**Background**
A national purchasing body buys equipment for public clinics, libraries and service centres by tender. Their halls fill with people during the day, and fixed air cleaners reach only the corners. It wants an indoor air purifying robot that drives itself through these rooms, cleans the air, and treats the floor beneath it against germs. Caretakers, not technicians, will look after it.

**Goals**
- Clean at least 250 m³/h of air with an H13 filter, and treat the filtered air against germs as well.
- Drive at up to 1.2 m/s and stop from that speed within 0.7 m.
- Run 6 hours on a charge and recharge within 5 hours, by itself or from a plugged cord.
- Cross door sills of 8 mm and ramps of 5°.
- Offer a touch screen to a standing or seated visitor, and carry a small notice above it.
- Let a caretaker change the filter without tools.

**Constraints**
- 1,000 robots a year, at a tender price of at most 9,000 euros each.
- No wider than 480 mm, able to turn round in a 600 mm gap between furniture, and no higher than 1.1 m without the notice.
- No more than 55 kg, so that two people can lift it into a van.
- Ozone in the outgoing air: 0.05 ppm at most.
- No harmful radiation may reach visitors or staff.
- People will lean on it. It must bear 150 N down or up at the edge of its top, and 100 N on the screen.
- A shove of 100 N at a height of 650 mm must neither damage it nor tip it over.
- An emergency stop to IEC 60947-5-5 within reach of a standing person.
- Dry indoor rooms with hard floors or short carpet. Drinks will be spilt on it.

## Design

## What the rooms ask of it

I plan with 46 kg, or 451 N. The hard cases are these:

- **Sill:** the leading support must climb 8 mm.
- **Shove:** 100 N × 0.65 m = 65 N m of overturning moment.
- **Lean:** 150 N at the cap's edge, 180 mm from the neck's axis, gives 27 N m.
- **Air:** I aim at 290 m³/h (81 l/s), since filters clog.

## Turning in a 600 mm gap

| Base | Result |
|---|---|
| Driven axle 130 mm behind the middle, casters ahead | The front sweeps 216 + 130 = 346 mm, so it needs a 692 mm gap. Out. |
| Driven axle in the middle, rigid wheels, casters at both ends | Turns in its own width, but a hollow under a wheel takes its grip. Out. |
| Driven axle in the middle, each wheel sprung by itself, six unsprung swivel casters | Chosen |

The base is round and 432 mm wide, which leaves 84 mm a side in the gap.

Each wheel slides straight up and down by 10 mm on two 12 mm rods, so drive force doesn't change its load. Its spring gives about 3.4 N/mm × 34 mm = 115 N. With about 3.2 kg of wheel and carrier, 146 N reaches the floor. The two wheels thus bear about two thirds of the weight, and each keeps 112 to 180 N over its travel.

## Torque and grip at the sill

The wheels are direct-drive hub motors of 165 mm diameter, 5 N m rated and 12 N m peak. They have no gears to wear or whine.

| Case | Needs | Has |
|---|---|---|
| Ramp of 5° | 451 × sin 5° = 39 N, or 1.6 N m a wheel | 5 N m |
| Front corner casters (50 mm) on the sill | (451 − 292) × 184/283 = 103 N of load on the pair; × 18.3/17 = 111 N of push, or 4.6 N m a wheel | 5 N m; 2 × 146 × 0.5 = 146 N of grip at friction 0.5 |
| Drive wheel on the sill | 173 N × 35 mm = 6.1 N m, friction 0.48 | 12 N m peak |
| Fan at 2,600 rpm | 45 W / 272 rad/s = 0.165 N m | 0.165 N m rated |

A wheel's load acts 47 mm outboard of its rods. At 180 N that puts about 180 × 47 / (2 × 38) = 111 N on each end of the two ball bushings, if two thirds of their 57 mm count as the span.

Braking at 1.5 m/s² takes 1.2²/3 = 0.48 m, plus about 0.09 m for reaction. The upper depth camera sees the floor from 0.4 to 2.4 m ahead, so stairs show in time. Six drop sensors back it up only at 0.3 m/s, its pace in reverse and where that camera can't see; from 1.2 m/s they warn too late.

## Air up through a narrow tower

A flat filter the size of the service door (about 0.24 × 0.24 m) would see 1.4 m/s. A cylinder 230 across and 196 high has 0.142 m² of face and sees 0.57 m/s, so I take the cylinder, with carbon inside and a mesh sleeve outside. Air enters through some 1,100 small holes, about 130 cm² in all, at roughly 6 m/s.

Above the filter sit a 190 mm backward-curved fan and the germ treatment. A UV lamp chamber with 0.2 s of exposure at 2.7 m/s would need 0.54 m of duct and bring the robot to about 1.45 m. A plasma cell is 20 mm high. It makes ozone, so a catalyst lies on it, and a sensor in the outlet switches the cell off at 0.05 ppm.

Air leaves through a gap of about 40 mm under the cap. Lips 10 mm high in the outlet bowl keep some 0.2 litre of spilt drink off the cell.

## One lever for a tight filter

A filter that slides against its seal can tear it. Here the cartridge slides in 3 mm clear. A quarter turn of a lever turns two cams, which lift it 4.9 mm and squeeze a 6 mm sponge ring by a third. Turned down, the lever covers a door magnet's seat, so the door shuts only with the lever up.

## Floor light that must stay under the robot

Two boards of UV-C LEDs shine down from about 40 mm, inside an aluminium shield that ends 22 mm above the floor. Still, a flat ray from the middle of one board can pass under the far rim and beside the wheel, and lands 152 × 41/19 − 49 = 279 mm out, past the 216 mm base: baffles or a lower rim must stop it before release. The boards' 15 W goes through the shield into a finned heat sink on the chassis. The light is off unless a drop sensor sees the floor. One sensor still can when the robot is tipped on its edge, so all six must see the floor before the light may burn.

## A frame without casting tools

A die-cast frame would be stiff, but its tools would weigh on 1,000 robots a year. The price decides for laser-cut decks on sawn pillars and posts, located by spring pins. The covers do earn moulds: thermoformed shells would need all those holes, bosses and screw cups added afterwards.

| Pieces | Material | Process and what it asks |
|---|---|---|
| Chassis, mid deck, upper plate | mild steel, 5 and 4 mm | laser, bend, tap; relief beside tabs |
| Tower decks, brackets | steel DC01, 2 mm | laser, bend; pressed-in nuts |
| Pillars, posts, heat sink | aluminium | sawn bar or extrusion, drilled |
| Wheel carriers | aluminium 6061 | milled flat; bores reamed together |
| Hub shells and covers | aluminium A380 | die-cast with draft, bores turned |
| Axles | steel C45 | turned, seats ground |
| Tyres | natural rubber | compression moulded |
| Skirts, duct, inlet, bowl, grille | ABS V0 | moulded, 1° draft |
| Tower shells, door | PC-ABS | moulded, 3 to 3.5 mm |
| Cap, neck | ABS | moulded; a 4 mm aluminium plate carries the cap |
| Seals | foam, felt, silicone | die cut |

When the 27 N m act toward one of the four steel spacers in the neck, it takes 27 / (2 × 0.074) + 150 / 4 = 220 N.

## Six hours, and one button that ends everything

The pack holds 25.2 V × 48 Ah = 1,210 Wh. At 155 W, 92 % of it lasts 7.2 h; 40 Ah would last 6.0 h, with no reserve for ageing. Its 70 cells of 4.8 Ah stand in seven staggered rows of ten, which take 223 of its 228 mm of length. It charges at 10 A, from a wireless receiver behind the rear skirt or a socket. It lies low between the wheels.

Bought in besides: motors, fan, casters, filters, plasma cell, computer, lidar, cameras and screen. The stop button at the rear, 840 mm high, opens two relays in series and cuts wheels, fan, plasma and UV.

Cores of 6 mm² run from the battery to the power board and, past a 35 A fuse there, on to the wheel driver. One trunk climbs along a rear post, outside the filter's seal, through bushings whose bare holes pass the plugs. Wheel leads leave through the hollow axles with a slack loop.

## Building it, and getting back in

1. Fit casters, sensors and UV unit to the chassis. Set in the wheel units, and tighten their rods last, so that the bushings set the spacing.
2. Strap in the battery; add pillars, springs, mid deck and electronics.
3. Build the tower on its posts, bolt it on, and slide in the fan housing from the rear.
4. Add outlet, neck and cap, then the skirts and the front shell. Push in plasma drawer and filter, then close the rear shell and the door.

With the rear shell off, the plasma cell pulls out like a drawer. With the filter out too, four screws free the fan housing.

## Check against the brief

| Target | Verdict |
|---|---|
| 250 m³/h, H13 | 290 m³/h expected; the catalyst leaves 190 of the fan's 270 Pa, so the drop over intake, filters, plasma cell and outlet must be worked out, then tested |
| Germ treatment of air and floor | air: to be tested; floor: at 1.2 m/s the 88 mm window lights a spot for only 0.07 s, so the dose and a slower pace for it must be worked out, then tested |
| 1.2 m/s; stop in 0.7 m | met by calculation: 139 rpm; 0.57 m |
| 6 h run | met by calculation: 7.2 h with a new pack, a reserve of a sixth for ageing; with the weight added below and about 10 W to hold the wheel brakes open it is 6.7 h, a reserve of a tenth that ageing or thirstier brakes would soon use up, so more cells or a lower draw must be found; to be tested |
| Recharge in 5 h | 4.4 h at 10 A for the 92 % used of 48 Ah, plus the tail of the charge; to be tested |
| Sill 8 mm | torque suffices, 6.1 of 12 N m; wet tiles may not give the friction of 0.48: to be tested, with a softer tyre if it slips |
| Short carpet | drag to be worked out against 121 N of rated push, then tested |
| Ramp 5° | met for driving, 1.6 of 5 N m; missed for holding: with no mechanical brake it may creep after an emergency stop there, so each wheel needs a brake that a spring closes when power is cut, with a hand release and a good margin over the 1.8 N m that the ramp asks at 52 kg; only 4 mm are free beside the hub, so the wider base below must make room for it |
| Screen and notice | met for a standing visitor; the screen lies nearly flat, about 950 mm high, so its view from a chair is to be tested; the notice reaches about 1.23 m |
| Filter without tools | met: magnets and a lever |
| Width, gap, height | met: 432 mm of 480, turns in its own width, 957 mm of 1,100; the wider base below must keep its tolerance within the 480 mm |
| 55 kg | by calculation 46 kg planned, up to 49 kg by the sum of the pieces, and 52 kg with the weight added below, brakes included; to be weighed |
| Ozone, stray UV, spilt drinks | to be tested, once the cell switches off below 0.05 ppm by at least the sensor's error, the shield stops flat rays, and the bowl has a drain for spills over 0.2 litre |
| Leaning loads | to be tested |
| Shove of 100 N: damage | to be tested |
| Shove of 100 N: tipping | **missed** |
| Emergency stop | met: 840 mm high, with a latching button that is bought to IEC 60947-5-5, certificate included |
| 9,000 euros | not costed; sheet decks, stock profiles and bought modules serve it |

The shove is my main open miss. With the side casters swung inward, the body bears about 451 × 0.109 = 49 N m, or 76 N at 650 mm; the outer wheel's spring adds little more than the lean takes away. At the full 480 mm width it would bear 60 N m, still short. Width and 6 kg of ballast together would pass, but would cost room between chairs, run time and ease of lifting. Independent springs also let the body lean about 2° onto its outer casters before it tips.

So the base must grow to 480 mm and the robot to 52 kg, with the added weight low down: 510 × 0.133 = 68 N m against 65. That is only 4 % to spare, which a centre of gravity 6 mm off the middle would use up, so its place must be worked out and a real shove must prove it. Its springs must then be set harder, to keep two thirds of the weight on the wheels, or the sill takes 153 N of push against 146 N of grip. Still to be worked out are the skirts and arches round casters that stand 24 mm farther out, the charging receiver's place behind them, where the weight goes, and the wheel brakes. The model that follows has none of this yet, and it can't be released without it.

design.py (build123d, millimetres) builds the pieces and their assembly, and ends with product, the parts list, where each made piece names the folder of its shop programs. Its other words: bodies: what moves as one, the first standing still; joins: how the copies of a body hold; joints: a tree, each at 0 in the pose drawn; after: joints that move first; holds_by: the pair that keeps a setting, or hand, or load; loose: taken away before the rest moves; stops: copies that meet at the end of a range; followers: pushed along until they touch; rolls: how it runs on the floor; springs: their two ends; cables: drawn only; order: each copy with the way it comes from, and how far; show: about six seconds of the product at work; comes_out: pulls right out; along: threaded on before the wire is fixed; carries: the load of its use; yearly: how many are made in a year; spec: the ratings, loads, sizes and flows of such a product; drives: what moves each axis. Part 1 of 4:

FILE: design.py
"""Self-driving air purifying robot: a sprung two-wheel base with a UV floor unit, and a filter tower under a floating cap."""

import functools
import math

from build123d import *


# The front is -y and the robot's left is +x. Sizes that end in _Z are heights above the floor.
SIDES = (1, -1)
WALL, SHELL_WALL, DRAFT = 3, 3.5, 1  # moulded covers; the tall shells of the tower are thicker
SHEET = 2  # decks and brackets
CLEAR = {3: 3.4, 4: 4.5, 5: 5.5, 6: 6.6}  # clearance holes by thread
PILOT = {2.9: 2.3, 4.2: 3.3}  # holes for thread-forming screws
BOSS_D, CUP_D, CUP_WALL = 9, 12, 2.5  # screw bosses, and the cups that sink screw heads in a cover
STANDOFF_D, STANDOFF_L, CLINCH_D = 4.2, 10, {4: 5.4, 5: 6.4}
INSERT_D, INSERT_L = 5, 8  # heat-set inserts M4
BUSHING_HOLE, BUSHING_BORE = 22, 18  # split snap bushings for cables: a lead's plug passes the bare hole
PIN_D, PIN_L, PIN_HOLE = 3, 20, 3.2  # spring pins ISO 8752 that locate the frame, and the holes that they enter
BOARD = 1.6

# Base covers
BASE_R, BAND_R = 216, 195
SKIRT_Z0, SKIRT_Z1 = 25, 348
SKIRT_FLARE = ((BAND_R, 278, 60), (204, 232, 200), (211, 50, 8), (BASE_R, 43, 8))  # radius, height, blend
ARCH = ((56, 215, 118), (115, 215, 113), (170, 214.5, 106), (205, 213.5, 98), (232, 210.5, 85), (254, 205.5, 68), (272, 199, 50), (286, 190, 36))  # height, radius, half length
ARCH_SHOULDER = 26
SLOT_Z0, SLOT_Z1, SLOT_BLEND = 287, 326, 8  # the lidar slot at its back wall
SLOT_APEX_Y, SLOT_SWEEP, SLOT_FALL, SLOT_RISE = -88, 20, 2.3, 5
LIDAR_Y, LIDAR_Z, LIDAR_D, LIDAR_HEAD_D, LIDAR_PITCH = -110, 272, 76, 68, 44
COLLAR_R, COLLAR_Z = 50, 297
LABEL_Z, LABEL_H, RATING_LABEL, SERIAL_LABEL = 306.5, 22, 58, 44
LABELS_AT = (136, -144, -99)  # along the slot's wall from its apex
PANEL_Y, PANEL_Z, PANEL_SIZE, SWITCH_X, SOCKET_X = 180, 305, (100, 56), -32, 32  # rear switch panel
SONAR_AT, DOCK_AT = (0, 13), (0, -13)  # the sensors for reversing and docking, in that panel
SWITCH_CUT, SOCKET_D = (19.2, 12.9), 16

# Tower covers
SHELL_Z0, CURL_Z, CURL = 348.5, 848, (14, 27.5)  # the top edge rolls in on a quarter ellipse
WAIST_X, WAIST_Y, WAIST_R = 90, 45, 90  # centre and radius of the waist's corners
FACE_Y = WAIST_Y + WAIST_R
LOW_BLEND = ((372, 1), (377, 0.97), (383, 0.88), (392, 0.68), (402, 0.42), (412, 0.17), (419, 0.04), (425, 0))  # height, share of the way from waist to round band
HIGH_BLEND = ((782, 0), (787, 0.05), (793, 0.2), (801, 0.45), (810, 0.7), (818, 0.88), (824, 0.97), (829, 1))
INTAKE_PITCH, INTAKE_ROWS, INTAKE_COLUMNS, INTAKE_Z = 9.5, 16, 28, 439
INTAKE_D = (5, 2)  # the holes fade upward
BLANK_R, BLANK_Z = 51, 554
SLIDE_FROM = 45  # holes run straight back, or sideways past this angle round a corner
WINDOWS = {"front": (837, 58, 12, 196), "upper": (798, 60, 5.5, 157), "lower": (392, 60, 6, 175.5)}  # height, width, opening, distance of the pane's nose from the axis
WINDOW_LAP, WINDOW_SINK, PANE_DEPTH = 3, 0.8, {"front": 12, "upper": 19, "lower": 16.5}
PANE_SEAT, PANE_BACK, PANE_ARC = SHELL_WALL + 0.1, SHELL_WALL + 1.6, 300  # insets of the panes' flanges; radius of their blunt edges
RIB_Z = (480, 620, 740)  # ribs that align the side seams
DOOR_W, DOOR_Z0, DOOR_Z1, DOOR_R, DOOR_GAP = 246, 426, 674, 8, 0.4  # filter door
DOOR_COLUMNS, GRIP_Z, GRIP_SIZE = 8, 630, (70, 18)
MAGNET_D, MAGNET_H, MAGNET_X, MAGNET_Z = 10, 3, 82, (434, 664)
STOP_Y, STOP_Z, STOP_SEAT_D, STOP_HOLE = 185, 840, 36, 22.3  # 22 mm panel hole of IEC 60947-5-1

# Head: heights from the seam of the cap, which leans back toward the user of the screen
HEAD_Z, HEAD_TILT = 933, 2
CAP_UP, CAP_DOWN, CAP_EDGE, TRAY_EDGE = 18, 18, 15, 11
NECK_R, NECK_FLARE_R, NECK_FOOT = 85, 98, -81
NECK_SPACER_R, NECK_SPACER_L = 74, 60
CAP_PLATE, CAP_PLATE_SLOT = (164, 224), (50, 4)  # the metal that carries the cap; where its slots for the ribs begin, and their width
RING_R0, RING_R1, RING_ARC, RING_LAP = 152, 164, 87.5, 2.5  # the four windows of the light ring
RING_BOARD_R0, RING_BOARD_R1, RING_BOARD_ARC, RING_BOARD_LEVEL = 137, 168, 76, -7
TRAY_RIB = (54, 186, 2, 12)  # from radius, to radius, root, height
RING_SCREW_R, RING_SCREW_ANGLE = 142.5, 16
GLASS, SCREEN_BODY, SCREEN_WINDOW = (250, 165, 2), (232, 148, 8), (180, 100)  # 10.1 inch touch screen
TAPE, WELL_FLOOR, CAP_SCREWS, CAP_PLUG_D = 0.5, 0, (70, 100), 13  # the screws lie beside the glass, so the top lifts off with its screen
SIGN_Y, SIGN_Z, SIGN_T, STEM_D = -132, 1038, 2, 6
SIGN = ((-9, 195), (27, 196), (43, 190), (44, 170), (56, 169), (58, 150), (75, 148), (79, 121), (86, 108), (83, 88), (69, 86), (67, 60), (49, 53), (55, 37), (52, 12), (25, 0), (-18, 0),
        (-42, 3), (-56, 16), (-51, 46), (-71, 55), (-74, 74), (-88, 77), (-88, 101), (-81, 113), (-80, 136), (-65, 139), (-64, 158), (-51, 162), (-53, 179), (-39, 191))
SIGN_CORNER = 8

# Frame of the base
CHASSIS_Z, CHASSIS_T, PLATE, CHASSIS_R, CHASSIS_EDGE, CHASSIS_TONGUE = 70, 5, 4, 204, 160, 74
PILLAR, PILLAR_L, PILLAR_THREAD, PILLAR_CROSS, PILLAR_PIN = 16, 131, 16, 32, (5, 5)
MID_Z = CHASSIS_Z + CHASSIS_T + PILLAR_L
UPPER_Z = MID_Z + PLATE + PILLAR_L
MID_R, MID_EDGE, UPPER_R, UPPER_EDGE = 196, 162, 188, 150
LOW_PILLARS = [(s * 92, y) for s in SIDES for y in (-85, 85)]
SLOT_PILLAR, REAR_PILLAR = (172, -7), (95, 138)
HIGH_PILLARS = [(s * x, y) for x, y in (SLOT_PILLAR, REAR_PILLAR) for s in SIDES]
TAB_W, TAB_OVER, TAB_ROOT = 24, 10, 2  # width of a screw tab, how far it runs past its hole, and its flat root
SKIRT_TAB_X, SKIRT_TAB_Z = 93, 94  # the battery slides out between the rear tabs
SHELL_TAB_X, SHELL_TAB_Z = {"front": 70, "rear": 40}, 365
WHEEL_BAY, CARRIER_BAY, LEAD_BAY = (136, 86), (101, 32), (86, 8)  # cut-outs of the chassis: inner edge and half length
CHASSIS_BUSHINGS, MID_BUSHINGS, UPPER_BUSHINGS = [(55, -150)], [(125, -122), (122, 66), (-112, 66), (-142, 66), (-125, 96)], [(0, -40)]
BULKHEAD_R, BULKHEAD_T, BULKHEAD_OPENING = 193, 10, ((179, 14), (168, 64), (104, 126))

# Wheels and suspension
TRACK, TYRE_D, TYRE_W, TYRE_EDGE = 330, 165, 45, 7
AXLE_Z = TYRE_D / 2
TRAVEL, DROOP_RING = 10, (24, 3)  # each wheel slides straight up and down by itself, so neither its drive force nor the other wheel changes its load
CARRIER_X, CARRIER_W, CARRIER_BELLY, CARRIER_CORNER, SADDLE_Z = 118, 28, 26, 6, 110
ROD_D, ROD_L, ROD_Y, ROD_THREAD, ROD_HOLES = 12, 136, 44, 14, (6.2, 12.3)  # close holes in chassis and mid deck set the wheel's direction
BARREL_D, BARREL_L, BARREL_Z = 21, 57, CHASSIS_Z + CHASSIS_T + DROOP_RING[1] + TRAVEL  # bores for linear ball bushings LM12LUU
CLAMP_T, CLAMP_SCREW, CLAMP_GAP, CLAMP_THREAD = 8, 16, 0.5, 13
SPRING_D, SPRING_WIRE, SPRING_COILS, SPRING_FREE = 32, 3, 10, 124
SEAT_D, SEAT_T, SEAT_SPIGOT, SEAT_H, SEAT_SINK, SEAT_THREAD = 34, 3, 24, 15, (11, 7), 11
BUFFER_D, BUFFER_H, BUFFER_STUD = 20, 8, 10
GUIDE_D, GUIDE_THREAD = 23, 15
SPRING_Z = SADDLE_Z + SEAT_T
SPRING_L = MID_Z - SEAT_T - SPRING_Z
GUIDE_L = MID_Z - (SADDLE_Z + SEAT_H + TRAVEL + BUFFER_H)
CASTERS = [(x, s * y) for s in SIDES for x, y in ((124, 114), (0, 169), (-124, 114))]  # as near the rim as they can swivel
CASTER_D, CASTER_TRAIL, CASTER_PLATE, CASTER_PITCH = 50, 15, (52, 2.5), 40

# Hub motor, along its axle from the middle of the tyre outward
RIM_D, RIM_BORE, RIM_MOUTH, RIM_END, HUB_WALL = 149, 133, -20, TYRE_W / 2, 4
HUB_RIBS, HUB_SCREWS, HUB_PCD, HUB_THREAD = 6, 6, 140, 8
OUTER_BEARING, OUTER_AT, INNER_BEARING, INNER_AT = (15, 32, 9, 20.4), 9.3, (17, 35, 10, 22.8), -26  # 6002 and 6003: bore, outside, width, inner ring; 0.2 of end play
BOSS_WALL, RELIEF_D, COVER_T, COVER_NOSE, SPIGOT_L, SPIGOT_PLAY = 4.5, 27, 4, -29, 3, 0.04
MAGNETS, MAGNET_RING = 30, (121, -12, 10)  # bore, from, to
TEETH, STATOR_D, STATOR_BORE, STACK, WEB = 27, 120, 22, (-10, 8), (-3, 1)  # the leads run in the recess beside the web
HALL_ANGLES, HALL_BOARD = (230, 270, 310), (50, 59.5, 90)  # every third slot: 120 electrical degrees apart
ENCODER_R, ENCODER_SCREW_R, ENCODER_SCREW_ANGLE = (21, 32), 26.5, 38
AXLE_END, AXLE_FLAT, AXLE_FLAT_TO, AXLE_BORE, AXLE_BORE_TO, AXLE_COLLAR = -60, 7, -32.5, 8, -4, 26
SEAT_FIT, STATOR_FIT, BORE_FIT = -0.01, 0.03, 0.02  # the standing inner rings slide on g6 seats; the turning outer rings are pressed into N7
KEY, KEY_L, KEY_AT, KEY_DEPTH, LEAD_SLOT = 5, 10, 2.5, 3, (-9.5, 10, 8)  # the leads leave by a slot: place, length, width

# Battery, UV unit and electrics of the base
BATTERY, TRAY_T, TRAY_L, TRAY_LIP, STRAP_W, STRAP_PAD = (150, 228, 85), 2, 270, 22, 50, (3, 2)  # the pads are 3 thick and squeezed to 2
BATTERY_PLUG, TRAY_PADS, STRAP_H = (-52, 70), [(s * 45, 0) for s in SIDES], BATTERY[2] + 2 * STRAP_PAD[1]
BMS_PLUG, STRAP_SCREWS = (-52, 96), [(s * 13, y) for s in SIDES for y in (-126, 126)]
UV_Z, UV_SHIELD, UV_SKIRT, UV_SPACER, UV_HEAD_WAY = 43, (210, 110), 23, 15, 9
HEAT_SINK, SINK_BASE, SINK_WALL = (196, 100), 5, 10  # its walls lead the UV boards' 15 W into the chassis, and its fins into the air
FIN_X, FIN_PITCH, FINS, FIN_T, FIN_H = 22, 9, 7, 2.5, 18  # on each side of the leads' way
UV_POSTS, SINK_SCREWS = ([(s * (HEAT_SINK[0] - SINK_WALL) / 2, t * y) for s in SIDES for t in SIDES] for y in (42, 24))
UV_BOARD, UV_BOARD_X, UV_PAD = (72, 88), 49, 0.5
UV_FRAME, UV_PANE, UV_OPENING, UV_TAPE = (204, 104, 1.5), (176, 100, 2), (164, 88), 1
DROP_SENSORS = [(s * x, y, a - s * b) for x, y, a, b in ((52, -183, 0, 0), (159, -106, 0, 90), (52, 183, 180, 0)) for s in SIDES]  # place and turn: front, sides, rear
DROP_PITCH, DROP_LEAD, DROP_GROMMET, DROP_AIM = 26, 10, 7, 25  # they look outward, at the floor 110 beyond the corner casters
COIL, COIL_Z, COIL_PITCH = (112, 76, 16), 148, (100, 56)
COIL_PLATE_W, COIL_HANG_X, COIL_HANG_Z, COIL_MARGIN = 120, 40, 193, 8  # two screws take the receiver out of the battery's way
DRIVER, DRIVER_PITCH = (150, 97, 31), (138, 50)
COMPUTER, COMPUTER_Y, COMPUTER_PITCH = (130, 100, 42), 110, (144, 76)
POWER_BOARD, POWER_AT, BASE_BOARD, BASE_AT, BOARD_INSET = (230, 116), (-25, -10), (64, 140), (130, -32), 4.5
LIDAR_STAND = (84, 64, 26)  # width, depth, foot
LIDAR_FEET = [(s * 56, LIDAR_Y + y) for s in SIDES for y in (-20, 20)]
SPEAKER_AT, SPEAKER_PITCH = (0, 40), 84

# Frame of the tower and air unit
POST, POST_X, POST_Y, POST_L, POST_THREAD = 20, 155, 50, 470, 14  # 20 x 20 profile, slot 6
POSTS = [(s * POST_X, y) for s in SIDES for y in (-POST_Y, POST_Y)]
POST_Z = UPPER_Z + PLATE
DECK_X, DECK_Y, DECK_CORNER, DECK_FLANGE_W, DECK_FLANGE, DECK_SCREW, DECK_PIN = POST_X - POST / 2, 120, (122, 100), 132, 26, 11, 21
FILTER_DECK_Z, FAN_DECK_Z, TOP_DECK_Z, TOP_DECK_Y = 442, 651, 813, 116
POST_HOLES, POST_PINS = ((FILTER_DECK_Z + SHEET - reach, FAN_DECK_Z + reach, TOP_DECK_Z + SHEET - reach) for reach in (DECK_SCREW, DECK_PIN))
STRIKE_W, STRIKE_H, DOOR_SWITCH = 210, 22, (64, 664)
TRUNK, HEAD_WAY = (126, 84), (118, 0)
DECK_TAB_X, DECK_TAB_Z = 110, {"front": 799, "rear": 829}  # the rear tabs stand up, out of the way of plasma cell and fan
FILTER_D, FILTER_H, FILTER_CORE, CARBON_D, PLEATS = 230, 196, 140, 168, 48
GASKET, FILTER_GASKET = 6, (206, 190)  # closed-cell EPDM sponge: it slides in 3 below the fan deck, and the lift then squeezes it by a third with 130 N
LIFT_Z, LIFT_SHAFT_D, LIFT_BORE, LIFT_BEARING, LIFT_FLANGES = 430, 8, 8.1, 8.2, (180, 32)  # the shaft under the filter's tray; width of the deck's side flanges, depth of the two that bear it
CAM_D, CAM_W, CAM_THROW, CAM_Y, PAST_CENTRE, CAM_SLOT = 26, 10, 6, 100, 8, (34, 11)
LEVER, LEVER_TAIL, LEVER_TURN, LEVER_GAP, CROSS_PIN_L = (84, 16, 6), 15, 90, 0.5, 16
LEVER_STOP_D, FILTER_TRAY, FILTER_TRAY_HOLE = 7, (220, 232), 4.6  # the head of a cap screw M4 stops the lever both ways
FILTER_TRAY_Z = LIFT_Z + CAM_D / 2 + CAM_THROW * math.cos(math.radians(PAST_CENTRE))
FILTER_Z, FILTER_LIFT = FILTER_TRAY_Z + SHEET, FILTER_TRAY_Z - FILTER_DECK_Z - SHEET
FILTER_STOPS = [(s * 50, -107) for s in SIDES]
DUST_AT, GAS_AT, SENSOR_PITCH = (129, -40), (129, 30), 58
FAN_Z = FAN_DECK_Z + SHEET
EYE_D, THROAT_D, CONE_H, CONE_SCREW_R, LUG_T, FAN_WALL = 144, 124, 19, 82, 4, 2.5
GUARD_RINGS, GUARD_SPOKES, GUARD_BAR = (12, 22, 32, 42, 52), 3, (2, 2.5)  # radii, bars across the throat, their width and depth
DUCT_R, DUCT_H, DUCT_LUG_R, DUCT_LUGS, DUCT_BOSS = 118, 116, 125, (30, 150, 210, 330), 10
FAN_LEAD_ANGLE, FAN_LEAD_Z, FAN_LEAD_D = -10, 742, 15
SHELF_Z = FAN_Z + DUCT_H
ISOLATOR_THREAD, ISOLATOR_SINK, ISOLATOR_LUG = 4.5, 3, (15, 5)  # the heads lie below the shelf, on which the plasma cell slides
ISOLATOR, ISOLATOR_R, MOTOR_D, MOTOR_H, MOTOR_PCD = 15, 95, 72, 25, 58
SPIDER_Z = SHELF_Z - ISOLATOR_LUG[1] - ISOLATOR - SHEET
IMPELLER_Z, IMPELLER_D, BLADES, BLADE_H = SPIDER_Z - MOTOR_H, 190, 11, 41
BLADE_LINE, BLADE_T = ((74, 0), (84, 16), (94, 26)), 2  # radius and angle along the blade; 290 m3/h against 270 Pa
SHROUD_EYE, SHROUD_LIP = 133, 6
PLASMA, PLASMA_CORNER, PLASMA_OPENING, PLASMA_PLATES = (212, 20), 40, 196, 19
CATALYST_H, CATALYST_SPIGOT, HONEYCOMB_D = 19.5, 2.5, 192  # 900 cells to the square inch, 22 deep: it takes out nine tenths of the ozone, for 80 Pa
PLASMA_GUIDE, PLASMA_PLAY, PLASMA_GASKET, FELT = (44, 2, 6), 0.3, (208, 198), 6  # length, root and height of the ribs that guide the cell; the felt over the catalyst
OZONE_AT = (0, 114)
PANEL_H, AIR_BOARD, AIR_Z, INVERTER, INVERTER_Z, INVERTER_PITCH = 122, (72, 88), 724, (56, 76, 24), 716, 88
CAMERA, CAMERA_PITCH, CAMERA_BASELINE, CAMERA_AIM = (60, 14, 11), 45, 40, 40  # depth cameras see from 18 to 62 degrees up, and down
CAMERA_FACES = {1: (-167, 387), -1: (-147, 803)}  # the middle of the face that looks up, and of the one that looks down: close behind their slits
CAMERA_TIP, CAMERA_KNEE, CAMERA_FEET = 8, 11, [(s * 20, -88) for s in SIDES]  # from a camera's screws to the end of its tab, and to the bend
MODULE_PITCH, MODULE_Y = 78, -178
BOWL_R, BOWL_FLOOR_R, GRILLE_Z, GRILLE_R, BOWL_LIP = 185, 135, 863, 149, (10, 2.2)  # height and root of the lips in its floor
BOWL_TAPE, GRILLE_RIB, GRILLE_RIB_Y = (4, 5), (36, 2, 11), 5.7  # a rib's length, root and depth; two flank each spacer
OUTLET_SPACERS, OUTLET_SPACER_R = (30, 150, 210, 330), 110
GRILLE_SLOTS, GRILLE_SLOT = 60, (104, 143, 7)  # from radius, to radius, width

# Sockets on the circuit boards, from each board's middle
POWER_PLUGS = {"battery": (-96, 32), "drive": (-96, -34), "coil": (-76, 49), "socket": (-26, 49), "switch": (24, 49), "stop": (58, 49), "bms": (76, 49), "computer": (104, 28), "air": (104, 4), "base": (104, -24)}
DROP_NAMES = [f"{end} {side} drop" for end in ("front", "side", "rear") for side in ("left", "right")]
BASE_PLUGS = {"supply": (-26, 28), "host": (-26, 8), "sonar": (-26, -9), "dock": (-26, -23), "air": (26, 36), "driver": (26, 22), "left uv": (26, 8), "right uv": (26, -6),
              **dict(zip(DROP_NAMES, ((0, -62), (-14, -62), (14, -62), (-14, -42), (14, -42), (0, -42))))}
AIR_PLUGS = {"dust": (-21.5, -38), "gas": (-9.5, -38), "bus": (2.5, -38), "supply": (17.5, -34), "fan": (-18, 38), "plasma": (-6, 38), "ring": (3, 38), "ozone": (14, 38), "door": (23.5, 38)}
MAIN_FUSE, UV_PLUG, RING_PLUG_R, RING_PLUG_ANGLE, XT60_PITCH = (-78, 22), (-30, 22), 145, 34, 7.2


# ---------------------------------------------------------------- sketches and features

HEAD = Location((0, 0, HEAD_Z), (-HEAD_TILT, 0, 0))
ADD, CUT = Mode.ADD, Mode.SUBTRACT


def tan(angle):
    return math.tan(math.radians(angle))


def polar(radius, angle):
    return radius * math.cos(math.radians(angle)), radius * math.sin(math.radians(angle))


def ring_of(radius, count, start=0):
    return [polar(radius, start + k * 360 / count) for k in range(count)]


def corners_of(width, height, centre=(0, 0)):
    return [(centre[0] + a * width / 2, centre[1] + b * height / 2) for a in SIDES for b in SIDES]


def board_holes(size, centre=(0, 0)):
    return corners_of(size[0] - 2 * BOARD_INSET, size[1] - 2 * BOARD_INSET, centre)


def outline(corners, plane=Plane.XY):
    """A face through corners (u, v), or (u, v, radius) where they are rounded."""
    points, runs, edges = [Vector(c[0], c[1]) for c in corners], [], []
    for k, (p, corner) in enumerate(zip(points, corners)):
        a, b = (points[k - 1] - p).normalized(), (points[(k + 1) % len(points)] - p).normalized()
        r, half = corner[2] if len(corner) > 2 else 0, math.radians(a.get_angle(b)) / 2
        runs.append((p + a * (r / math.tan(half)), p + (a + b).normalized() * (r / math.sin(half) - r), p + b * (r / math.tan(half))) if r > 0 else (p,))
    for run, then in zip(runs, runs[1:] + runs[:1]):
        if len(run) > 1:
            edges.append(Edge.make_three_point_arc(*run))
        if (then[0] - run[-1]).length > 1e-6:
            edges.append(Edge.make_line(run[-1], then[0]))
    face = Face(Wire(edges))
    return plane * (face if face.normal_at().Z > 0 else -face)


def rounded(width, height, radius, plane=Plane.XY):
    return outline([(a * width / 2, b * height / 2, radius) for a, b in ((1, 1), (-1, 1), (-1, -1), (1, -1))], plane)


def mirrored(corners):
    """The right half of an outline, and its image across the y axis."""
    return [*corners, *[(-c[0], *c[1:]) for c in reversed(corners)]]


def fourfold(corners):
    """A quarter of an outline, and its three turned copies."""
    return [(c * x - s * y, s * x + c * y, *rest) for c, s in ((1, 0), (0, 1), (-1, 0), (0, -1)) for x, y, *rest in corners]


def sector(r0, r1, angle, plane=Plane.XY):
    """A piece of a ring, even about +x."""
    outer, inner = ([polar(r, a * angle / 2) for a in (-1, 0, 1)] for r in (r1, r0))
    return plane * Face(Wire([Edge.make_three_point_arc(*outer), Edge.make_line(outer[2], inner[2]), Edge.make_three_point_arc(*inner[::-1]), Edge.make_line(inner[0], outer[0])]))


def wall_along(path, thickness, radius=None):
    """The corners of an even wall on the left of a path. Bends have this inner radius, or the path's own."""
    points, near, far = [Vector(p[0], p[1]) for p in path], [], []
    ways = [(b - a).normalized() for a, b in zip(points, points[1:])]
    for p, corner, a, b in zip(points, path, ways[:1] + ways, ways + ways[-1:]):
        turn, inner = a.cross(b).Z, corner[2] if len(corner) > 2 else radius or thickness
        q = p + Vector(-a.Y - b.Y, a.X + b.X) * (thickness / (1 + a.dot(b)))
        near.append((p.X, p.Y, (inner + thickness * (turn > 0)) * (abs(turn) > 1e-6)))
        far.append((q.X, q.Y, (inner + thickness * (turn < 0)) * (abs(turn) > 1e-6)))
    return near + far[::-1]


def turned(corners, mode=ADD):
    """Revolves a profile of (radius, height) about z."""
    revolve(outline(corners, Plane.XZ), Axis.Z, mode=mode)


def rods(diameter, z0, z1, places=((0, 0),), plane=Plane.XY, mode=ADD):
    add([Solid.make_cylinder(diameter / 2, z1 - z0, plane).moved(Location(plane.from_local_coords((*p, z0)) - plane.origin)) for p in places], mode=mode)


def holes(diameter, z0, z1, places=((0, 0),), plane=Plane.XY):
    rods(diameter, z0, z1, places, plane, CUT)


def slab(width, depth, z0, z1, radius=0, at=(0, 0), mode=ADD, taper=0):
    extrude(rounded(width, depth, radius, Plane((*at, z0))), abs(z1 - z0), dir=(0, 0, z1 - z0), taper=taper, mode=mode)


def cone(diameter, start, way, length, draft=DRAFT):
    """A drafted boss or pin that has this diameter at its start, and grows along its way."""
    return Solid.make_cone(diameter / 2, diameter / 2 + length * tan(draft), length, Plane(start, z_dir=way))


def flange(middle, out, width, reach, thickness, angle=90):
    """A flange on a sheet that lies on z = 0. middle is on the line where its outer face meets the sheet's; it folds up, or down for a negative angle."""
    up, lead = angle > 0, 2 * thickness * tan(abs(angle) / 2)
    level = 0 if up else thickness
    path = [(-lead - 3, level), (0, level), (polar(reach, angle)[0], level + polar(reach, angle)[1])]
    side = Plane((*middle, 0), x_dir=(*out, 0), z_dir=(out[1], -out[0], 0))
    extrude(outline(wall_along(path if up else path[::-1], thickness), side), width / 2, both=True)


def forward(x, y, z):
    """A plane that looks toward the front, with its y upward."""
    return Plane((x, y, z), x_dir=(1, 0, 0), z_dir=(0, -1, 0))


def sideways(side, x, z):
    """A plane that looks out to the left (1) or right (-1), with its y upward."""
    return Plane((side * x, 0, z), x_dir=(0, side, 0), z_dir=(side, 0, 0))


# ---------------------------------------------------------------- skin: front halves, of which the rear ones are turned copies

def tower_section(z, blend, inset, band=BAND_R):
    """Half the tower's outline, between the waist (blend 0) and the round band (1). An inset one runs on past the seam."""
    arc = [Vector(WAIST_X, -WAIST_Y) + Vector(polar(WAIST_R - inset, -a)) for a in (DRAFT, 45, 90)]
    seam = Vector(arc[0].X - arc[0].Y * tan(DRAFT), 0)
    right = [p + (p.normalized() * (band - inset) - p) * blend for p in (seam, (seam + arc[0]) / 2, *arc, Vector(0, arc[2].Y))]
    p = [q + Vector(0, 0, z) for q in right + [Vector(-q.X, q.Y) for q in right[-2::-1]]]
    edges = [Edge.make_line(p[k], p[k + 2]) if not blend and k % 4 == 0 else Edge.make_three_point_arc(*p[k:k + 3]) for k in range(0, 10, 2)]
    back = [p[-1], p[-1] + Vector(0, 8), p[0] + Vector(0, 8), p[0]] if inset else [p[-1], p[0]]
    return Face(Wire(edges + [Edge.make_line(a, b) for a, b in zip(back, back[1:])]))


@functools.cache
def tower_body(inset):
    """The tower's outer body, or the room that lies this far inside it."""
    low, high = [(z - inset / 2, t) for z, t in LOW_BLEND], [(z + inset / 2, t) for z, t in HIGH_BLEND]
    roll = [polar(1, a) for a in (0, 11, 22, 35, 49, 62, 74)]
    curl = [tower_section(CURL_Z + (CURL[1] - inset) * s, 1, inset, BAND_R - (CURL[0] - inset) * (1 - c)) for c, s in roll]
    with BuildPart() as body:
        extrude(tower_section(low[0][0], 1, inset), low[0][0] - SHELL_Z0 + bool(inset), dir=(0, 0, -1))
        loft([tower_section(z, t, inset) for z, t in low])
        extrude(tower_section(low[-1][0], 0, inset), high[0][0] - low[-1][0], dir=(0, 0, 1))
        loft([tower_section(z, t, inset) for z, t in high])
        extrude(tower_section(high[-1][0], 1, inset), CURL_Z - high[-1][0], dir=(0, 0, 1))
        loft(curl)
        if inset:
            extrude(curl[-1], inset + 1, dir=(0, 0, 1))
    return body.part


def arch_section(z, radius, half, inset):
    with BuildSketch(Plane.XY.offset(z)) as section:
        Circle(radius - inset)
        Rectangle(3 * radius, 2 * (half - inset), mode=Mode.INTERSECT)
        fillet([v for v in section.vertices() if abs(v.Y) > 1], ARCH_SHOULDER - inset)
    return section.sketch.face()


@functools.cache
def base_body(inset):
    """The base's outer body with its wheel arches, or the room that lies this far inside it."""
    z0, z1 = SKIRT_Z0 - bool(inset), SKIRT_Z1 + bool(inset)
    flare = [(r - inset, z - inset / 4, blend) for r, z, blend in SKIRT_FLARE]
    with BuildPart() as body:
        revolve(outline([(0, z1), (BAND_R - inset, z1), *flare, (BASE_R - inset, z0), (0, z0)], Plane.YZ), Axis.Z)
        loft([arch_section(*row, inset) for row in ((SKIRT_Z0 + 8, *ARCH[0][1:]), *ARCH)])
        split(bisect_by=forward(0, 8 * bool(inset), 0))
    return body.part


def slot_wall(side):
    """The lidar slot's back wall: x runs outward from the apex on the left side, and y up."""
    return Plane((0, SLOT_APEX_Y, 0), x_dir=(*polar(1, side * SLOT_SWEEP), 0), z_dir=(*polar(1, side * SLOT_SWEEP - 90), 0))


@functools.cache
def slot_room(grow):
    """The lidar slot, grown all round by so much."""
    deep, wall = 125, slot_wall(1)
    across = Plane(wall.origin, x_dir=wall.z_dir, z_dir=-wall.x_dir)
    section = [(-grow, SLOT_Z0 - grow, SLOT_BLEND + grow), (deep, SLOT_Z0 - grow - deep * tan(SLOT_FALL)), (deep, SLOT_Z1 + grow + deep * tan(SLOT_RISE)), (-grow, SLOT_Z1 + grow, SLOT_BLEND + grow)]
    r = COLLAR_R - grow
    with BuildPart() as collar:
        extrude(outline(mirrored([(r - 2.5, LIDAR_Y - r, r - 3), (r + 3, LIDAR_Y + COLLAR_R)]), Plane.XY.offset(COLLAR_Z - 25)), 30, taper=4)
        split(bisect_by=Plane((0, LIDAR_Y, COLLAR_Z - grow), z_dir=(0, tan(DRAFT), -1)))
    with BuildPart() as room:
        extrude(outline(section, across), BASE_R, both=True)
        split(bisect_by=Plane.YZ)
        mirror(about=Plane.YZ)
        add(collar.part, mode=CUT)
    return room.part


def lidar_notch(grow=0):
    """The opening through which the lidar stands in its slot; it is open to the rear."""
    r = LIDAR_D / 2 + 1 + grow
    return Solid.extrude(outline(mirrored([(r - 0.5, LIDAR_Y - r, r - 0.5), (r + 6, LIDAR_Y + 2 * r)]), Plane.XY.offset(LIDAR_Z)), (0, 0, SKIRT_Z1 - WALL - LIDAR_Z))


def cups(seats, grow, diameter=CUP_D):
    """The sunk rooms of screw heads, grown by so much. A seat is (x, distance of the frame's face from the axle, height)."""
    return [cone(diameter + 2 * grow, (x, -y - WALL + grow * WALL / CUP_WALL, z), (0, -1, 0), BASE_R + 4 - y) for x, y, z in seats]


def sink(body, seats, diameter=CUP_D, hole=CLEAR[4]):
    """Adds screw cups to a cover."""
    add([cup & body(WALL / 2) for cup in cups(seats, CUP_WALL, diameter)])
    add(cups(seats, 0, diameter), mode=CUT)
    for x, y, z in seats:
        holes(hole, -1, WALL + 1, plane=forward(x, -y, z))


LOW_SEATS = [(s * SKIRT_TAB_X, CHASSIS_EDGE + 2 * CHASSIS_T, SKIRT_TAB_Z) for s in SIDES]
SLOT_SEATS = [(s * SLOT_PILLAR[0], PILLAR / 2 - SLOT_PILLAR[1], UPPER_Z - PILLAR_CROSS) for s in SIDES]
REAR_SEATS = [(s * REAR_PILLAR[0], PILLAR / 2 + REAR_PILLAR[1], UPPER_Z - PILLAR_CROSS) for s in SIDES]
SHELL_SEATS = {side: [(s * x, y, z) for x, y, z in ((SHELL_TAB_X[side], UPPER_EDGE + 2 * PLATE, SHELL_TAB_Z), (DECK_TAB_X, TOP_DECK_Y + 2 * SHEET, DECK_TAB_Z[side])) for s in SIDES] for side in ("front", "rear")}
MODULE_SEATS = [(s * MODULE_PITCH / 2, -MODULE_Y, WINDOWS["front"][0]) for s in SIDES]
STOP_SEAT = [(0, STOP_Y - WALL, STOP_Z)]


def make_front_skirt():
    with BuildPart() as skirt:
        add(base_body(0))
        add(base_body(WALL) - slot_room(WALL), mode=CUT)
        add([cone(CUP_D + 2 * CUP_WALL, (x, -y, z), (0, -1, 0), 16) for x, y, z in SLOT_SEATS])
        add(slot_room(0), mode=CUT)
        add(lidar_notch(), mode=CUT)
        add([cone(CUP_D, (x, -y - WALL, z), (0, -1, 0), 16) for x, y, z in SLOT_SEATS], mode=CUT)
        for x, y, z in SLOT_SEATS:
            holes(CLEAR[4], -1, WALL + 1, plane=forward(x, -y, z))
        sink(base_body, LOW_SEATS)
    return skirt.part


def switch_recess(grow):
    face = rounded(PANEL_SIZE[0] + 2 * grow, PANEL_SIZE[1] + 2 * grow, 8 + grow, forward(0, grow - PANEL_Y, PANEL_Z))
    return Solid.extrude_taper(face, (0, -25, 0), -3)


def make_rear_skirt():
    with BuildPart() as skirt:
        add(base_body(0))
        add(base_body(WALL) - switch_recess(CUP_WALL), mode=CUT)
        add(switch_recess(0), mode=CUT)
        extrude(rounded(*SWITCH_CUT, 0, forward(SWITCH_X, -PANEL_Y, PANEL_Z)), WALL, both=True, mode=CUT)
        holes(SOCKET_D + 0.2, -WALL, 1, [(SOCKET_X, 0), SONAR_AT, DOCK_AT], forward(0, -PANEL_Y, PANEL_Z))
        sink(base_body, LOW_SEATS + REAR_SEATS)
    return skirt.part


def intake_pins(columns):
    """The intake holes as (pin, side): side is 0 at the front, and 1 or -1 at the sides. Each is round on the skin."""
    pins = []
    for column in range(-columns, columns + 1):
        run, side = abs(column) * INTAKE_PITCH * math.sqrt(3) / 2, math.copysign(1, column)
        angle = max(math.degrees((run - WAIST_X) / WAIST_R), 0)
        normal = Vector(polar(1, side * angle - 90))
        way = Vector(side, 0) if angle > SLIDE_FROM else Vector(0, -1)
        for row in range(INTAKE_ROWS):
            z = INTAKE_Z + (row + 0.5 * (column % 2 == 0)) * INTAKE_PITCH
            diameter = round(2 * (INTAKE_D[0] + (INTAKE_D[1] - INTAKE_D[0]) * (row / (INTAKE_ROWS - 1)) ** 1.5)) / 2
            if math.hypot(run, z - BLANK_Z) > BLANK_R or columns == DOOR_COLUMNS:
                mouth = Plane(Vector(side * min(run, WAIST_X), -WAIST_Y, z) + normal * WAIST_R + way, x_dir=(0, 0, 1), z_dir=normal)
                pins.append((Solid.extrude(Face(Wire.make_circle(diameter / 2, mouth)), way * -7), side * (angle > SLIDE_FROM)))
    return pins


def window_prism(name, grow):
    """A window's opening, grown by so much. It narrows toward the front."""
    z, width, height, y = WINDOWS[name]
    grow += 25 * tan(DRAFT)
    return Solid.extrude_taper(rounded(width + 2 * grow, height + 2 * grow, height / 2 + grow - 0.1, forward(0, 25 - y, z)), (0, -45, 0), DRAFT)


def bosses(seats, screw):
    """Adds screw bosses that stand from the tower's front wall back to their seats."""
    add([cone(2 * screw + 0.4, (x, -y, z), (0, -1, 0), 45) & tower_body(WALL / 2) for x, y, z in seats])
    add([cone(PILOT[screw], (x, -y + 0.01, z), (0, -1, 0), 45, -0.5) & tower_body(SHELL_WALL - 0.5) for x, y, z in seats], mode=CUT)


@functools.cache
def plain_front_shell():
    with BuildPart() as shell:
        add(tower_body(0))
        add(tower_body(SHELL_WALL), mode=CUT)
        add([window_prism(name, 0) for name in WINDOWS], mode=CUT)
        bosses(SHELL_SEATS["front"], 4.2)
        bosses(MODULE_SEATS, 2.9)
        inside = WAIST_X + WAIST_R - SHELL_WALL
        plan = [(inside - 5, 6), (inside + 0.3, 6), (inside + 0.5, 0), (inside + 2, 0), (inside + 1.5, -WAIST_Y - 8), (inside - 1, -WAIST_Y - 22), (inside - 7, -WAIST_Y - 38)]
        for side in SIDES:  # ribs that reach behind the rear shell's edge
            for z in RIB_Z:
                wedge = Solid.extrude(outline([(7, z - 0.7), (7, z + 0.7), (-90, z + 1.6), (-90, z - 1.6)], Plane.YZ), (side * BAND_R, 0, 0))
                add(wedge & Solid.extrude(outline([(side * x, y) for x, y in plan], Plane.XY.offset(z - 2)), (0, 0, 4)))
    return shell.part


def make_front_shell():
    with BuildPart() as shell:
        add(plain_front_shell())
        add([pin for pin, _ in intake_pins(INTAKE_COLUMNS)], mode=CUT, clean=False)
    return shell.part


def door_prism(grow):
    face = rounded(DOOR_W + 2 * grow, DOOR_Z1 - DOOR_Z0 + 2 * grow, DOOR_R + grow, forward(0, 20 - FACE_Y, (DOOR_Z0 + DOOR_Z1) / 2))
    return Solid.extrude(face, (0, -30, 0))


def make_rear_shell():
    with BuildPart() as shell:
        add(tower_body(0))
        add(tower_body(SHELL_WALL), mode=CUT)
        add(door_prism(DOOR_GAP), mode=CUT)
        sink(tower_body, SHELL_SEATS["rear"])
        sink(tower_body, STOP_SEAT, STOP_SEAT_D, STOP_HOLE)
    return shell.part


DOOR_MAGNETS = [(s * MAGNET_X, z) for z in MAGNET_Z for s in SIDES]
STRIKE_Y = DECK_Y + 2 * SHEET


def door_layer(inset):
    return Solid.extrude(tower_section(DOOR_Z0 - 10, 0, inset), (0, 0, DOOR_Z1 - DOOR_Z0 + 20))


@functools.cache
def plain_door():
    with BuildPart() as door:
        add(door_layer(0) & door_prism(0))
        add(door_layer(WALL), mode=CUT)
        extrude(rounded(*GRIP_SIZE, GRIP_SIZE[1] / 2, forward(0, -FACE_Y, GRIP_Z)), 2 * WALL, both=True, mode=CUT)
        for x, z in DOOR_MAGNETS:  # each magnet lies on the step of a hollow boss
            add(cone(MAGNET_D + 3.2, (x, -STRIKE_Y, z), (0, -1, 0), FACE_Y - STRIKE_Y - WALL / 2))
            holes(MAGNET_D + 0.1, 0, MAGNET_H, plane=forward(x, -STRIKE_Y, z))
            add(cone(MAGNET_D - 1.6, (x, -STRIKE_Y, z), (0, -1, 0), FACE_Y - STRIKE_Y - WALL, -DRAFT), mode=CUT)
    return door.part


def make_filter_door():
    with BuildPart() as door:
        add(plain_door())
        add([pin for pin, _ in intake_pins(DOOR_COLUMNS)], mode=CUT, clean=False)
    return door.part


def window(name):
    """A dark pane that fills its opening, with a flange that is bonded behind the wall."""
    z, width, height, y = WINDOWS[name]
    with BuildPart() as pane:
        extrude(rounded(width + 2 * WINDOW_LAP, height + 2 * WINDOW_LAP, 2, forward(0, 25 - y, z)), 45)
        add(tower_body(PANE_SEAT), mode=Mode.INTERSECT)
        add(window_prism(name, -0.15) & tower_body(WINDOW_SINK))
        add(tower_body(PANE_BACK), mode=CUT)
        rods(2 * PANE_ARC, z - 20, z + 20, [(0, PANE_ARC - y)], mode=Mode.INTERSECT)
        holes(2 * PANE_ARC, z - 20, z + 20, [(0, PANE_ARC - y + PANE_DEPTH[name])])
    return pane.part


def make_front_window():
    return window("front")


def make_upper_window():
    return window("upper")


def make_lower_window():
    return window("lower")


# ---------------------------------------------------------------- head

OUTLET_PLACES = [polar(OUTLET_SPACER_R, a) for a in OUTLET_SPACERS]
OZONE_SCREWS = [(OZONE_AT[0] + s * SENSOR_PITCH / 2, OZONE_AT[1]) for s in SIDES]
NECK_PLACES = ring_of(NECK_SPACER_R, 4, 45)
CAP_PLACES, CAP_SEAT = corners_of(2 * CAP_SCREWS[0], 2 * CAP_SCREWS[1]), WALL - CAP_DOWN + PLATE
RING_ANGLES = (45, 135, 225, 315)
RING_SCREWS = [polar(RING_SCREW_R, a + s * RING_SCREW_ANGLE) for a in RING_ANGLES for s in SIDES]
BOWL_LINE = [(0, 0), (BOWL_FLOOR_R, 0, 3), (GRILLE_R + 4, GRILLE_Z - TOP_DECK_Z - SHEET, 3), (BOWL_R, GRILLE_Z - TOP_DECK_Z - SHEET)]
NECK_LINE = [(0, NECK_FOOT), (NECK_R - 1.5, NECK_FOOT, 2), (NECK_R, -CAP_DOWN - 17, 20), (NECK_FLARE_R, -CAP_DOWN + 1)]


def make_outlet_bowl():
    """Lips round its openings make its floor a gutter of 0.2 litre, which keeps what is spilt or dropped off the plasma cell. The ozone sensor stands above it."""
    (high, root), way = BOWL_LIP, BUSHING_HOLE + 0.4
    with BuildPart() as bowl:
        turned(wall_along(BOWL_LINE, WALL))
        for diameter, place in ((PLASMA_OPENING, (0, 0)), (way, HEAD_WAY)):
            add(cone(diameter + 2 * root, (*place, WALL), (0, 0, 1), high, -DRAFT))
            add(cone(diameter, (*place, WALL), (0, 0, 1), high), mode=CUT)
            holes(diameter, -1, WALL, [place])
        add([cone(2 * 2.9 + 0.4, (*p, WALL + high), (0, 0, -1), high) for p in OZONE_SCREWS])
        add([cone(PILOT[2.9], (*p, WALL + high), (0, 0, -1), high, -0.5) for p in OZONE_SCREWS], mode=CUT)
        holes(CLEAR[4], -1, WALL + 1, OUTLET_PLACES)
    return bowl.part


def grille_well(grow):
    """The room in the grille in which the neck stands, grown by so much."""
    return Location((0, 0, -GRILLE_Z)) * HEAD * cone(2 * (NECK_R + grow), (0, 0, NECK_FOOT - grow), (0, 0, 1), 30, 8)


def make_outlet_grille():
    r0, r1, width = GRILLE_SLOT
    with BuildPart() as grille:
        add(grille_well(WALL))
        split(bisect_by=Plane.XY.offset(WALL), keep=Keep.BOTTOM)
        rods(2 * GRILLE_R, 0, WALL)
        for angle in OUTLET_SPACERS:  # ribs that carry the head from the well to the spacers
            for s in SIDES:
                extrude(Rot(0, 0, angle) * rounded(*GRILLE_RIB[:2], 0, Plane((OUTLET_SPACER_R - 9, s * GRILLE_RIB_Y, 0))), GRILLE_RIB[2], dir=(0, 0, -1), taper=DRAFT)
        add(grille_well(0), mode=CUT)
        with BuildSketch():
            for k in range(GRILLE_SLOTS):
                angle = k * 360 / GRILLE_SLOTS
                start = OUTLET_SPACER_R + 10 if angle in OUTLET_SPACERS else r0
                with Locations(polar((start + r1) / 2, angle)):
                    SlotOverall(r1 - start, width, rotation=angle)
        extrude(amount=WALL, mode=CUT)
        holes(CLEAR[4], 0, WALL, OUTLET_PLACES)
        on_floor = [tuple((HEAD * Pos(*p, NECK_FOOT - WALL / 2)).position)[:2] for p in [(0, 0), *NECK_PLACES]]
        holes(2 * BUSHING_HOLE + 4, -25, 0, on_floor[:1])  # clears the neck's sprue mark
        holes(CLEAR[4] + 0.3, -25, 0, on_floor[1:])
    return grille.part


def make_neck():
    with BuildPart() as neck:
        turned(wall_along(NECK_LINE, WALL))
        split(bisect_by=Plane.XY.offset(-CAP_DOWN - 0.2), keep=Keep.BOTTOM)
        holes(BUSHING_HOLE, NECK_FOOT, NECK_FOOT + WALL)
        holes(CLEAR[4], NECK_FOOT, NECK_FOOT + WALL, NECK_PLACES)
    return neck.part


def make_cap_tray():
    floor, rim = WALL - CAP_DOWN, BAND_R - WALL
    with BuildPart() as tray:
        turned([(0, -CAP_DOWN), (BAND_R - 0.4, -CAP_DOWN, TRAY_EDGE), (BAND_R, -0.5), (BAND_R - 0.5, 0), (rim + 1.3, 0), (rim + 1.2, 2.5), (rim, 2.5), (rim - 0.4, floor, TRAY_EDGE - WALL), (0, floor)])
        for angle in RING_ANGLES:
            extrude(sector(RING_R0, RING_R1, RING_ARC, Plane.XY.offset(-CAP_DOWN).rotated((0, 0, angle))), WALL, dir=(0, 0, 1), mode=CUT)
        r0, r1, root, high = TRAY_RIB
        for angle in range(0, 360, 90):  # ribs that carry the rim across the bridges between the windows
            extrude(Rot(0, 0, angle) * rounded(r1 - r0, root, 0, Plane(((r0 + r1) / 2, 0, floor))), high, taper=DRAFT)
        turned([(0, floor + 2), (r0, floor + 2), (NECK_R, floor + high + 0.5), (0, floor + high + 0.5)], CUT)
        add([cone(2 * 2.9 + 0.4, (*p, RING_BOARD_LEVEL), (0, 0, -1), RING_BOARD_LEVEL - floor) for p in RING_SCREWS])
        add([cone(PILOT[2.9], (*p, RING_BOARD_LEVEL), (0, 0, -1), RING_BOARD_LEVEL - floor + 0.6, -0.5) for p in RING_SCREWS], mode=CUT)
        holes(CLEAR[5], floor - WALL / 2, floor, CAP_PLACES)  # room for the tips of the cap's screws
        holes(2 * BUSHING_HOLE, -CAP_DOWN, floor)
        holes(CLEAR[4], -CAP_DOWN, floor, NECK_PLACES)
    return tray.part

def make_cap_plate():
    """It lies on the tray's floor under the neck's screws, and takes the screws of the cap's top."""
    start, width = CAP_PLATE_SLOT
    with BuildPart() as plate:
        slab(*CAP_PLATE, 0, PLATE, 12)
        for angle in range(0, 360, 90):
            extrude(Rot(0, 0, angle) * rounded(NECK_R, width, 1.5, Plane((start + NECK_R / 2, 0, 0))), PLATE, mode=CUT)
        holes(BUSHING_HOLE, 0, PLATE)
        holes(CLEAR[4], 0, PLATE, NECK_PLACES)
        holes(4, 0, PLATE, CAP_PLACES)
    return plate.part


def cap_cups(grow, to=CAP_UP + 1):
    """The sunk rooms of the cap's screws, grown by so much."""
    floor = CAP_SEAT + WALL - grow * WALL / CUP_WALL
    return [cone(CUP_D + 2 * grow, (*p, floor), (0, 0, 1), to - floor) for p in CAP_PLACES]


def screen_well(grow):
    """The stepped room of the screen, grown by so much."""
    ledge = CAP_UP - GLASS[2] - TAPE
    with BuildPart() as well:
        slab(GLASS[0] + 1 + 2 * grow, GLASS[1] + 1 + 2 * grow, ledge - grow, CAP_UP + 2, 8.5 + grow, taper=-2)
        slab(SCREEN_BODY[0] + 2 + 2 * grow, SCREEN_BODY[1] + 2 + 2 * grow, WELL_FLOOR + WALL - grow, CAP_UP, 3 + grow, taper=-2)
    return well.part


def cap_room(inset):
    return Solid.revolve(outline([(0, -1), (BAND_R - inset, -1), (BAND_R - inset - 0.4, CAP_UP - inset, CAP_EDGE - inset), (0, CAP_UP - inset)], Plane.XZ), 360, Axis.Z)


def make_cap_top():
    with BuildPart() as cap:
        turned([(0, 0), (BAND_R - 0.5, 0), (BAND_R, 0.5), (BAND_R - 0.4, CAP_UP, CAP_EDGE), (0, CAP_UP)])
        add(cap_room(WALL) - screen_well(WALL), mode=CUT)
        turned([(BAND_R - 2 * WALL, 0), (BAND_R - 1.5, 0), (BAND_R - 1.6, 2.8), (BAND_R - 2 * WALL, 2.8)], CUT)  # rebate for the tray's lip
        add(screen_well(0), mode=CUT)
        slab(*SCREEN_WINDOW, WELL_FLOOR - 1, WELL_FLOOR + WALL + 1, 10, mode=CUT)
        add(cap_cups(CUP_WALL, CAP_UP - WALL / 2))
        add(cap_cups(0), mode=CUT)
        holes(CLEAR[4], CAP_SEAT, CAP_SEAT + WALL, CAP_PLACES)
    return cap.part


def make_light_guide():
    with BuildPart() as guide:
        extrude(sector(RING_R0 + 0.15, RING_R1 - 0.15, RING_ARC - 0.15), WALL - 0.2, dir=(0, 0, -1))
        extrude(sector(RING_R0 - RING_LAP, RING_R1 + RING_LAP, RING_ARC + 1), 1.4, dir=(0, 0, 1))
    return guide.part


def make_sign():
    edges = [math.dist(a, b) for a, b in zip(SIGN, SIGN[1:] + SIGN[:1])]
    with BuildPart() as sign:
        extrude(outline([(*p, SIGN_CORNER * (1 if min(a, b) < 20 else 2) - 1) for p, a, b in zip(SIGN, edges[-1:] + edges, edges)]), SIGN_T)
    return sign.part


# ---------------------------------------------------------------- frame of the base

CASTER_SCREWS = [p for caster in CASTERS for p in corners_of(CASTER_PITCH, CASTER_PITCH, caster)]
RODS = [(s * CARRIER_X, t * ROD_Y) for s in SIDES for t in SIDES]
LOW_PINS, HIGH_PINS = ([(x + PILLAR_PIN[0], y + PILLAR_PIN[1]) for x, y in pillars] for pillars in (LOW_PILLARS, HIGH_PILLARS))
DROP_SCREWS = [(x + polar(s * DROP_PITCH / 2, a)[0], y + polar(s * DROP_PITCH / 2, a)[1]) for x, y, a in DROP_SENSORS for s in SIDES]
POWER_HOLES = [*board_holes(POWER_BOARD), *corners_of(74, POWER_BOARD[1] - 2 * BOARD_INSET)]
MID_STANDOFFS = [(x + POWER_AT[0], y + POWER_AT[1]) for x, y in POWER_HOLES] + board_holes(BASE_BOARD, BASE_AT)
COIL_Y = MID_EDGE + 3 * PLATE
COIL_HANGERS = [(s * COIL_HANG_X, COIL_HANG_Z - COIL_Z) for s in SIDES]
UV_SCREWS = [p for s in SIDES for p in board_holes(UV_BOARD, (s * UV_BOARD_X, 0))]
SPEAKER_SCREWS = [(SPEAKER_AT[0] + s * SPEAKER_PITCH / 2, SPEAKER_AT[1]) for s in SIDES]


def screw_tabs(seats, way, z, thickness, hole, angle=90):
    """Tabs for a cover's screws, at the front (way -1) or rear (1) of a sheet whose underside is at height z."""
    for x, y, level in seats:
        flange((x, way * y), (0, way), TAB_W, abs(level - z - thickness * (angle < 0)) + TAB_OVER, thickness, angle)
        holes(hole, -thickness, thickness, plane=forward(x, way * y, level - z))


def make_chassis_plate():
    (bay_x, bay_y), (carrier_x, carrier_y), (lead_x, lead_y) = WHEEL_BAY, CARRIER_BAY, LEAD_BAY
    bay = [(lead_x, lead_y, 6), (carrier_x, lead_y, 3), (carrier_x, carrier_y, 2), (bay_x, carrier_y, 2), (bay_x, bay_y, 4), (BASE_R, bay_y)]
    with BuildPart() as plate:
        rods(2 * CHASSIS_R, 0, CHASSIS_T)
        for s, t in corners_of(2, 2):
            corner = [(CHASSIS_TONGUE, CHASSIS_EDGE - TAB_ROOT, 2), (BASE_R, CHASSIS_EDGE - TAB_ROOT), (BASE_R, BASE_R), (CHASSIS_TONGUE, BASE_R)]
            extrude(outline([(s * x, t * y, *r) for x, y, *r in corner]), CHASSIS_T, mode=CUT)
        for s in SIDES:
            extrude(outline([(s * y, x, *r) for x, y, *r in mirrored([(y, x, *r) for x, y, *r in bay])]), CHASSIS_T, mode=CUT)
            screw_tabs(LOW_SEATS, s, CHASSIS_Z, CHASSIS_T, 4)
        holes(5, 0, CHASSIS_T, [*CASTER_SCREWS, *STRAP_SCREWS])
        holes(4, 0, CHASSIS_T, SINK_SCREWS)
        holes(3, 0, CHASSIS_T, DROP_SCREWS)
        holes(CLEAR[6], 0, CHASSIS_T, LOW_PILLARS)
        holes(PIN_HOLE, 0, CHASSIS_T, LOW_PINS)
        holes(ROD_HOLES[0], 0, CHASSIS_T, RODS)
        holes(DROP_LEAD, 0, CHASSIS_T, [p[:2] for p in DROP_SENSORS])
        holes(BUSHING_HOLE, 0, CHASSIS_T, CHASSIS_BUSHINGS)
    return plate.part


def make_mid_deck():
    with BuildPart() as deck:
        rods(2 * MID_R, 0, PLATE)
        split(bisect_by=forward(0, MID_EDGE, 0))
        flange((0, COIL_Y - PLATE), (0, 1), COIL_PLATE_W, MID_Z + PLATE - COIL_HANG_Z + COIL_MARGIN, PLATE, -90)  # carries the receiver's plate
        holes(4, 0, PLATE, COIL_HANGERS, forward(0, COIL_Y - PLATE, COIL_Z - MID_Z))
        holes(CLEAR[6], 0, PLATE, LOW_PILLARS + HIGH_PILLARS)
        holes(PIN_HOLE, 0, PLATE, HIGH_PINS)
        holes(ROD_HOLES[1], 0, PLATE, RODS)
        holes(CLEAR[5], 0, PLATE, [(s * CARRIER_X, 0) for s in SIDES])
        holes(4, 0, PLATE, [*LIDAR_FEET, *corners_of(*DRIVER_PITCH), *corners_of(*COMPUTER_PITCH, (0, COMPUTER_Y))])
        holes(STANDOFF_D, 0, PLATE, MID_STANDOFFS)
        holes(BUSHING_HOLE, 0, PLATE, MID_BUSHINGS)
    return deck.part


def make_receiver_plate():
    low, high = -COIL[1] / 2, COIL_HANG_Z - COIL_Z + COIL_MARGIN
    with BuildPart() as plate:
        slab(COIL_PLATE_W, high - low, 0, PLATE, 4, (0, (low + high) / 2))
        holes(4, 0, PLATE, corners_of(*COIL_PITCH))
        holes(CLEAR[4], 0, PLATE, COIL_HANGERS)
    return plate.part


def make_upper_plate():
    with BuildPart() as plate:
        rods(2 * UPPER_R, 0, PLATE)
        slab(2 * UPPER_R + 2, 2 * (UPPER_EDGE - TAB_ROOT), 0, PLATE, mode=Mode.INTERSECT)
        screw_tabs(SHELL_SEATS["front"][:2], -1, UPPER_Z, PLATE, CLEAR[4])
        screw_tabs(SHELL_SEATS["rear"][:2], 1, UPPER_Z, PLATE, 4)
        holes(CLEAR[6], 0, PLATE, HIGH_PILLARS)
        holes(CLEAR[5], 0, PLATE, POSTS)
        holes(4, 0, PLATE, CAMERA_FEET)
        holes(3, 0, PLATE, SPEAKER_SCREWS)
        holes(BUSHING_HOLE, 0, PLATE, [TRUNK, *UPPER_BUSHINGS])
    return plate.part


def make_bulkhead():
    """It closes the gap between the upper plate and the covers, so that the fan draws through the intake and not off the floor."""
    half = [*[(x, -y, 6) for x, y in BULKHEAD_OPENING[::-1]], *[(x, y, 6) for x, y in BULKHEAD_OPENING]]
    with BuildPart() as foam:
        rods(2 * BULKHEAD_R, 0, BULKHEAD_T)
        extrude(outline(mirrored(half)), BULKHEAD_T, mode=CUT)
        for side, way in (("front", -1), ("rear", 1)):
            for x, y, _ in SHELL_SEATS[side][:2]:
                slab(TAB_W, 2 * PLATE + 2, 0, BULKHEAD_T, 1, (x, way * (y - PLATE - 1)), CUT)
        holes(CUP_D, 0, BULKHEAD_T, HIGH_PILLARS[2:])
    return foam.part


def make_pillar():
    with BuildPart() as pillar:
        slab(PILLAR, PILLAR, 0, PILLAR_L, 1)
        holes(6, 0, PILLAR_THREAD)
        holes(6, PILLAR_L - PILLAR_THREAD, PILLAR_L)
        holes(PIN_D, 0, PIN_L - PLATE + 1, [PILLAR_PIN])
        holes(4, -PILLAR / 2, PILLAR / 2, [(0, PILLAR_CROSS), (0, PILLAR_L - PILLAR_CROSS)], Plane.XZ)
    return pillar.part


def hat(inside, height, foot, width, thickness):
    """A bridge of sheet along x that stands on two feet."""
    path = [(-inside / 2 - foot, 0), (-inside / 2, 0), (-inside / 2, height), (inside / 2, height), (inside / 2, 0), (inside / 2 + foot, 0)]
    extrude(outline(wall_along(path, thickness), Plane.XZ), width / 2, both=True)


def channel(inside, height, length, thickness):
    half = inside / 2 + thickness
    extrude(outline(wall_along([(-half, height), (-half, 0), (half, 0), (half, height)], thickness), Plane.XZ), length / 2, both=True)


STAND_H = LIDAR_Z - MID_Z - PLATE
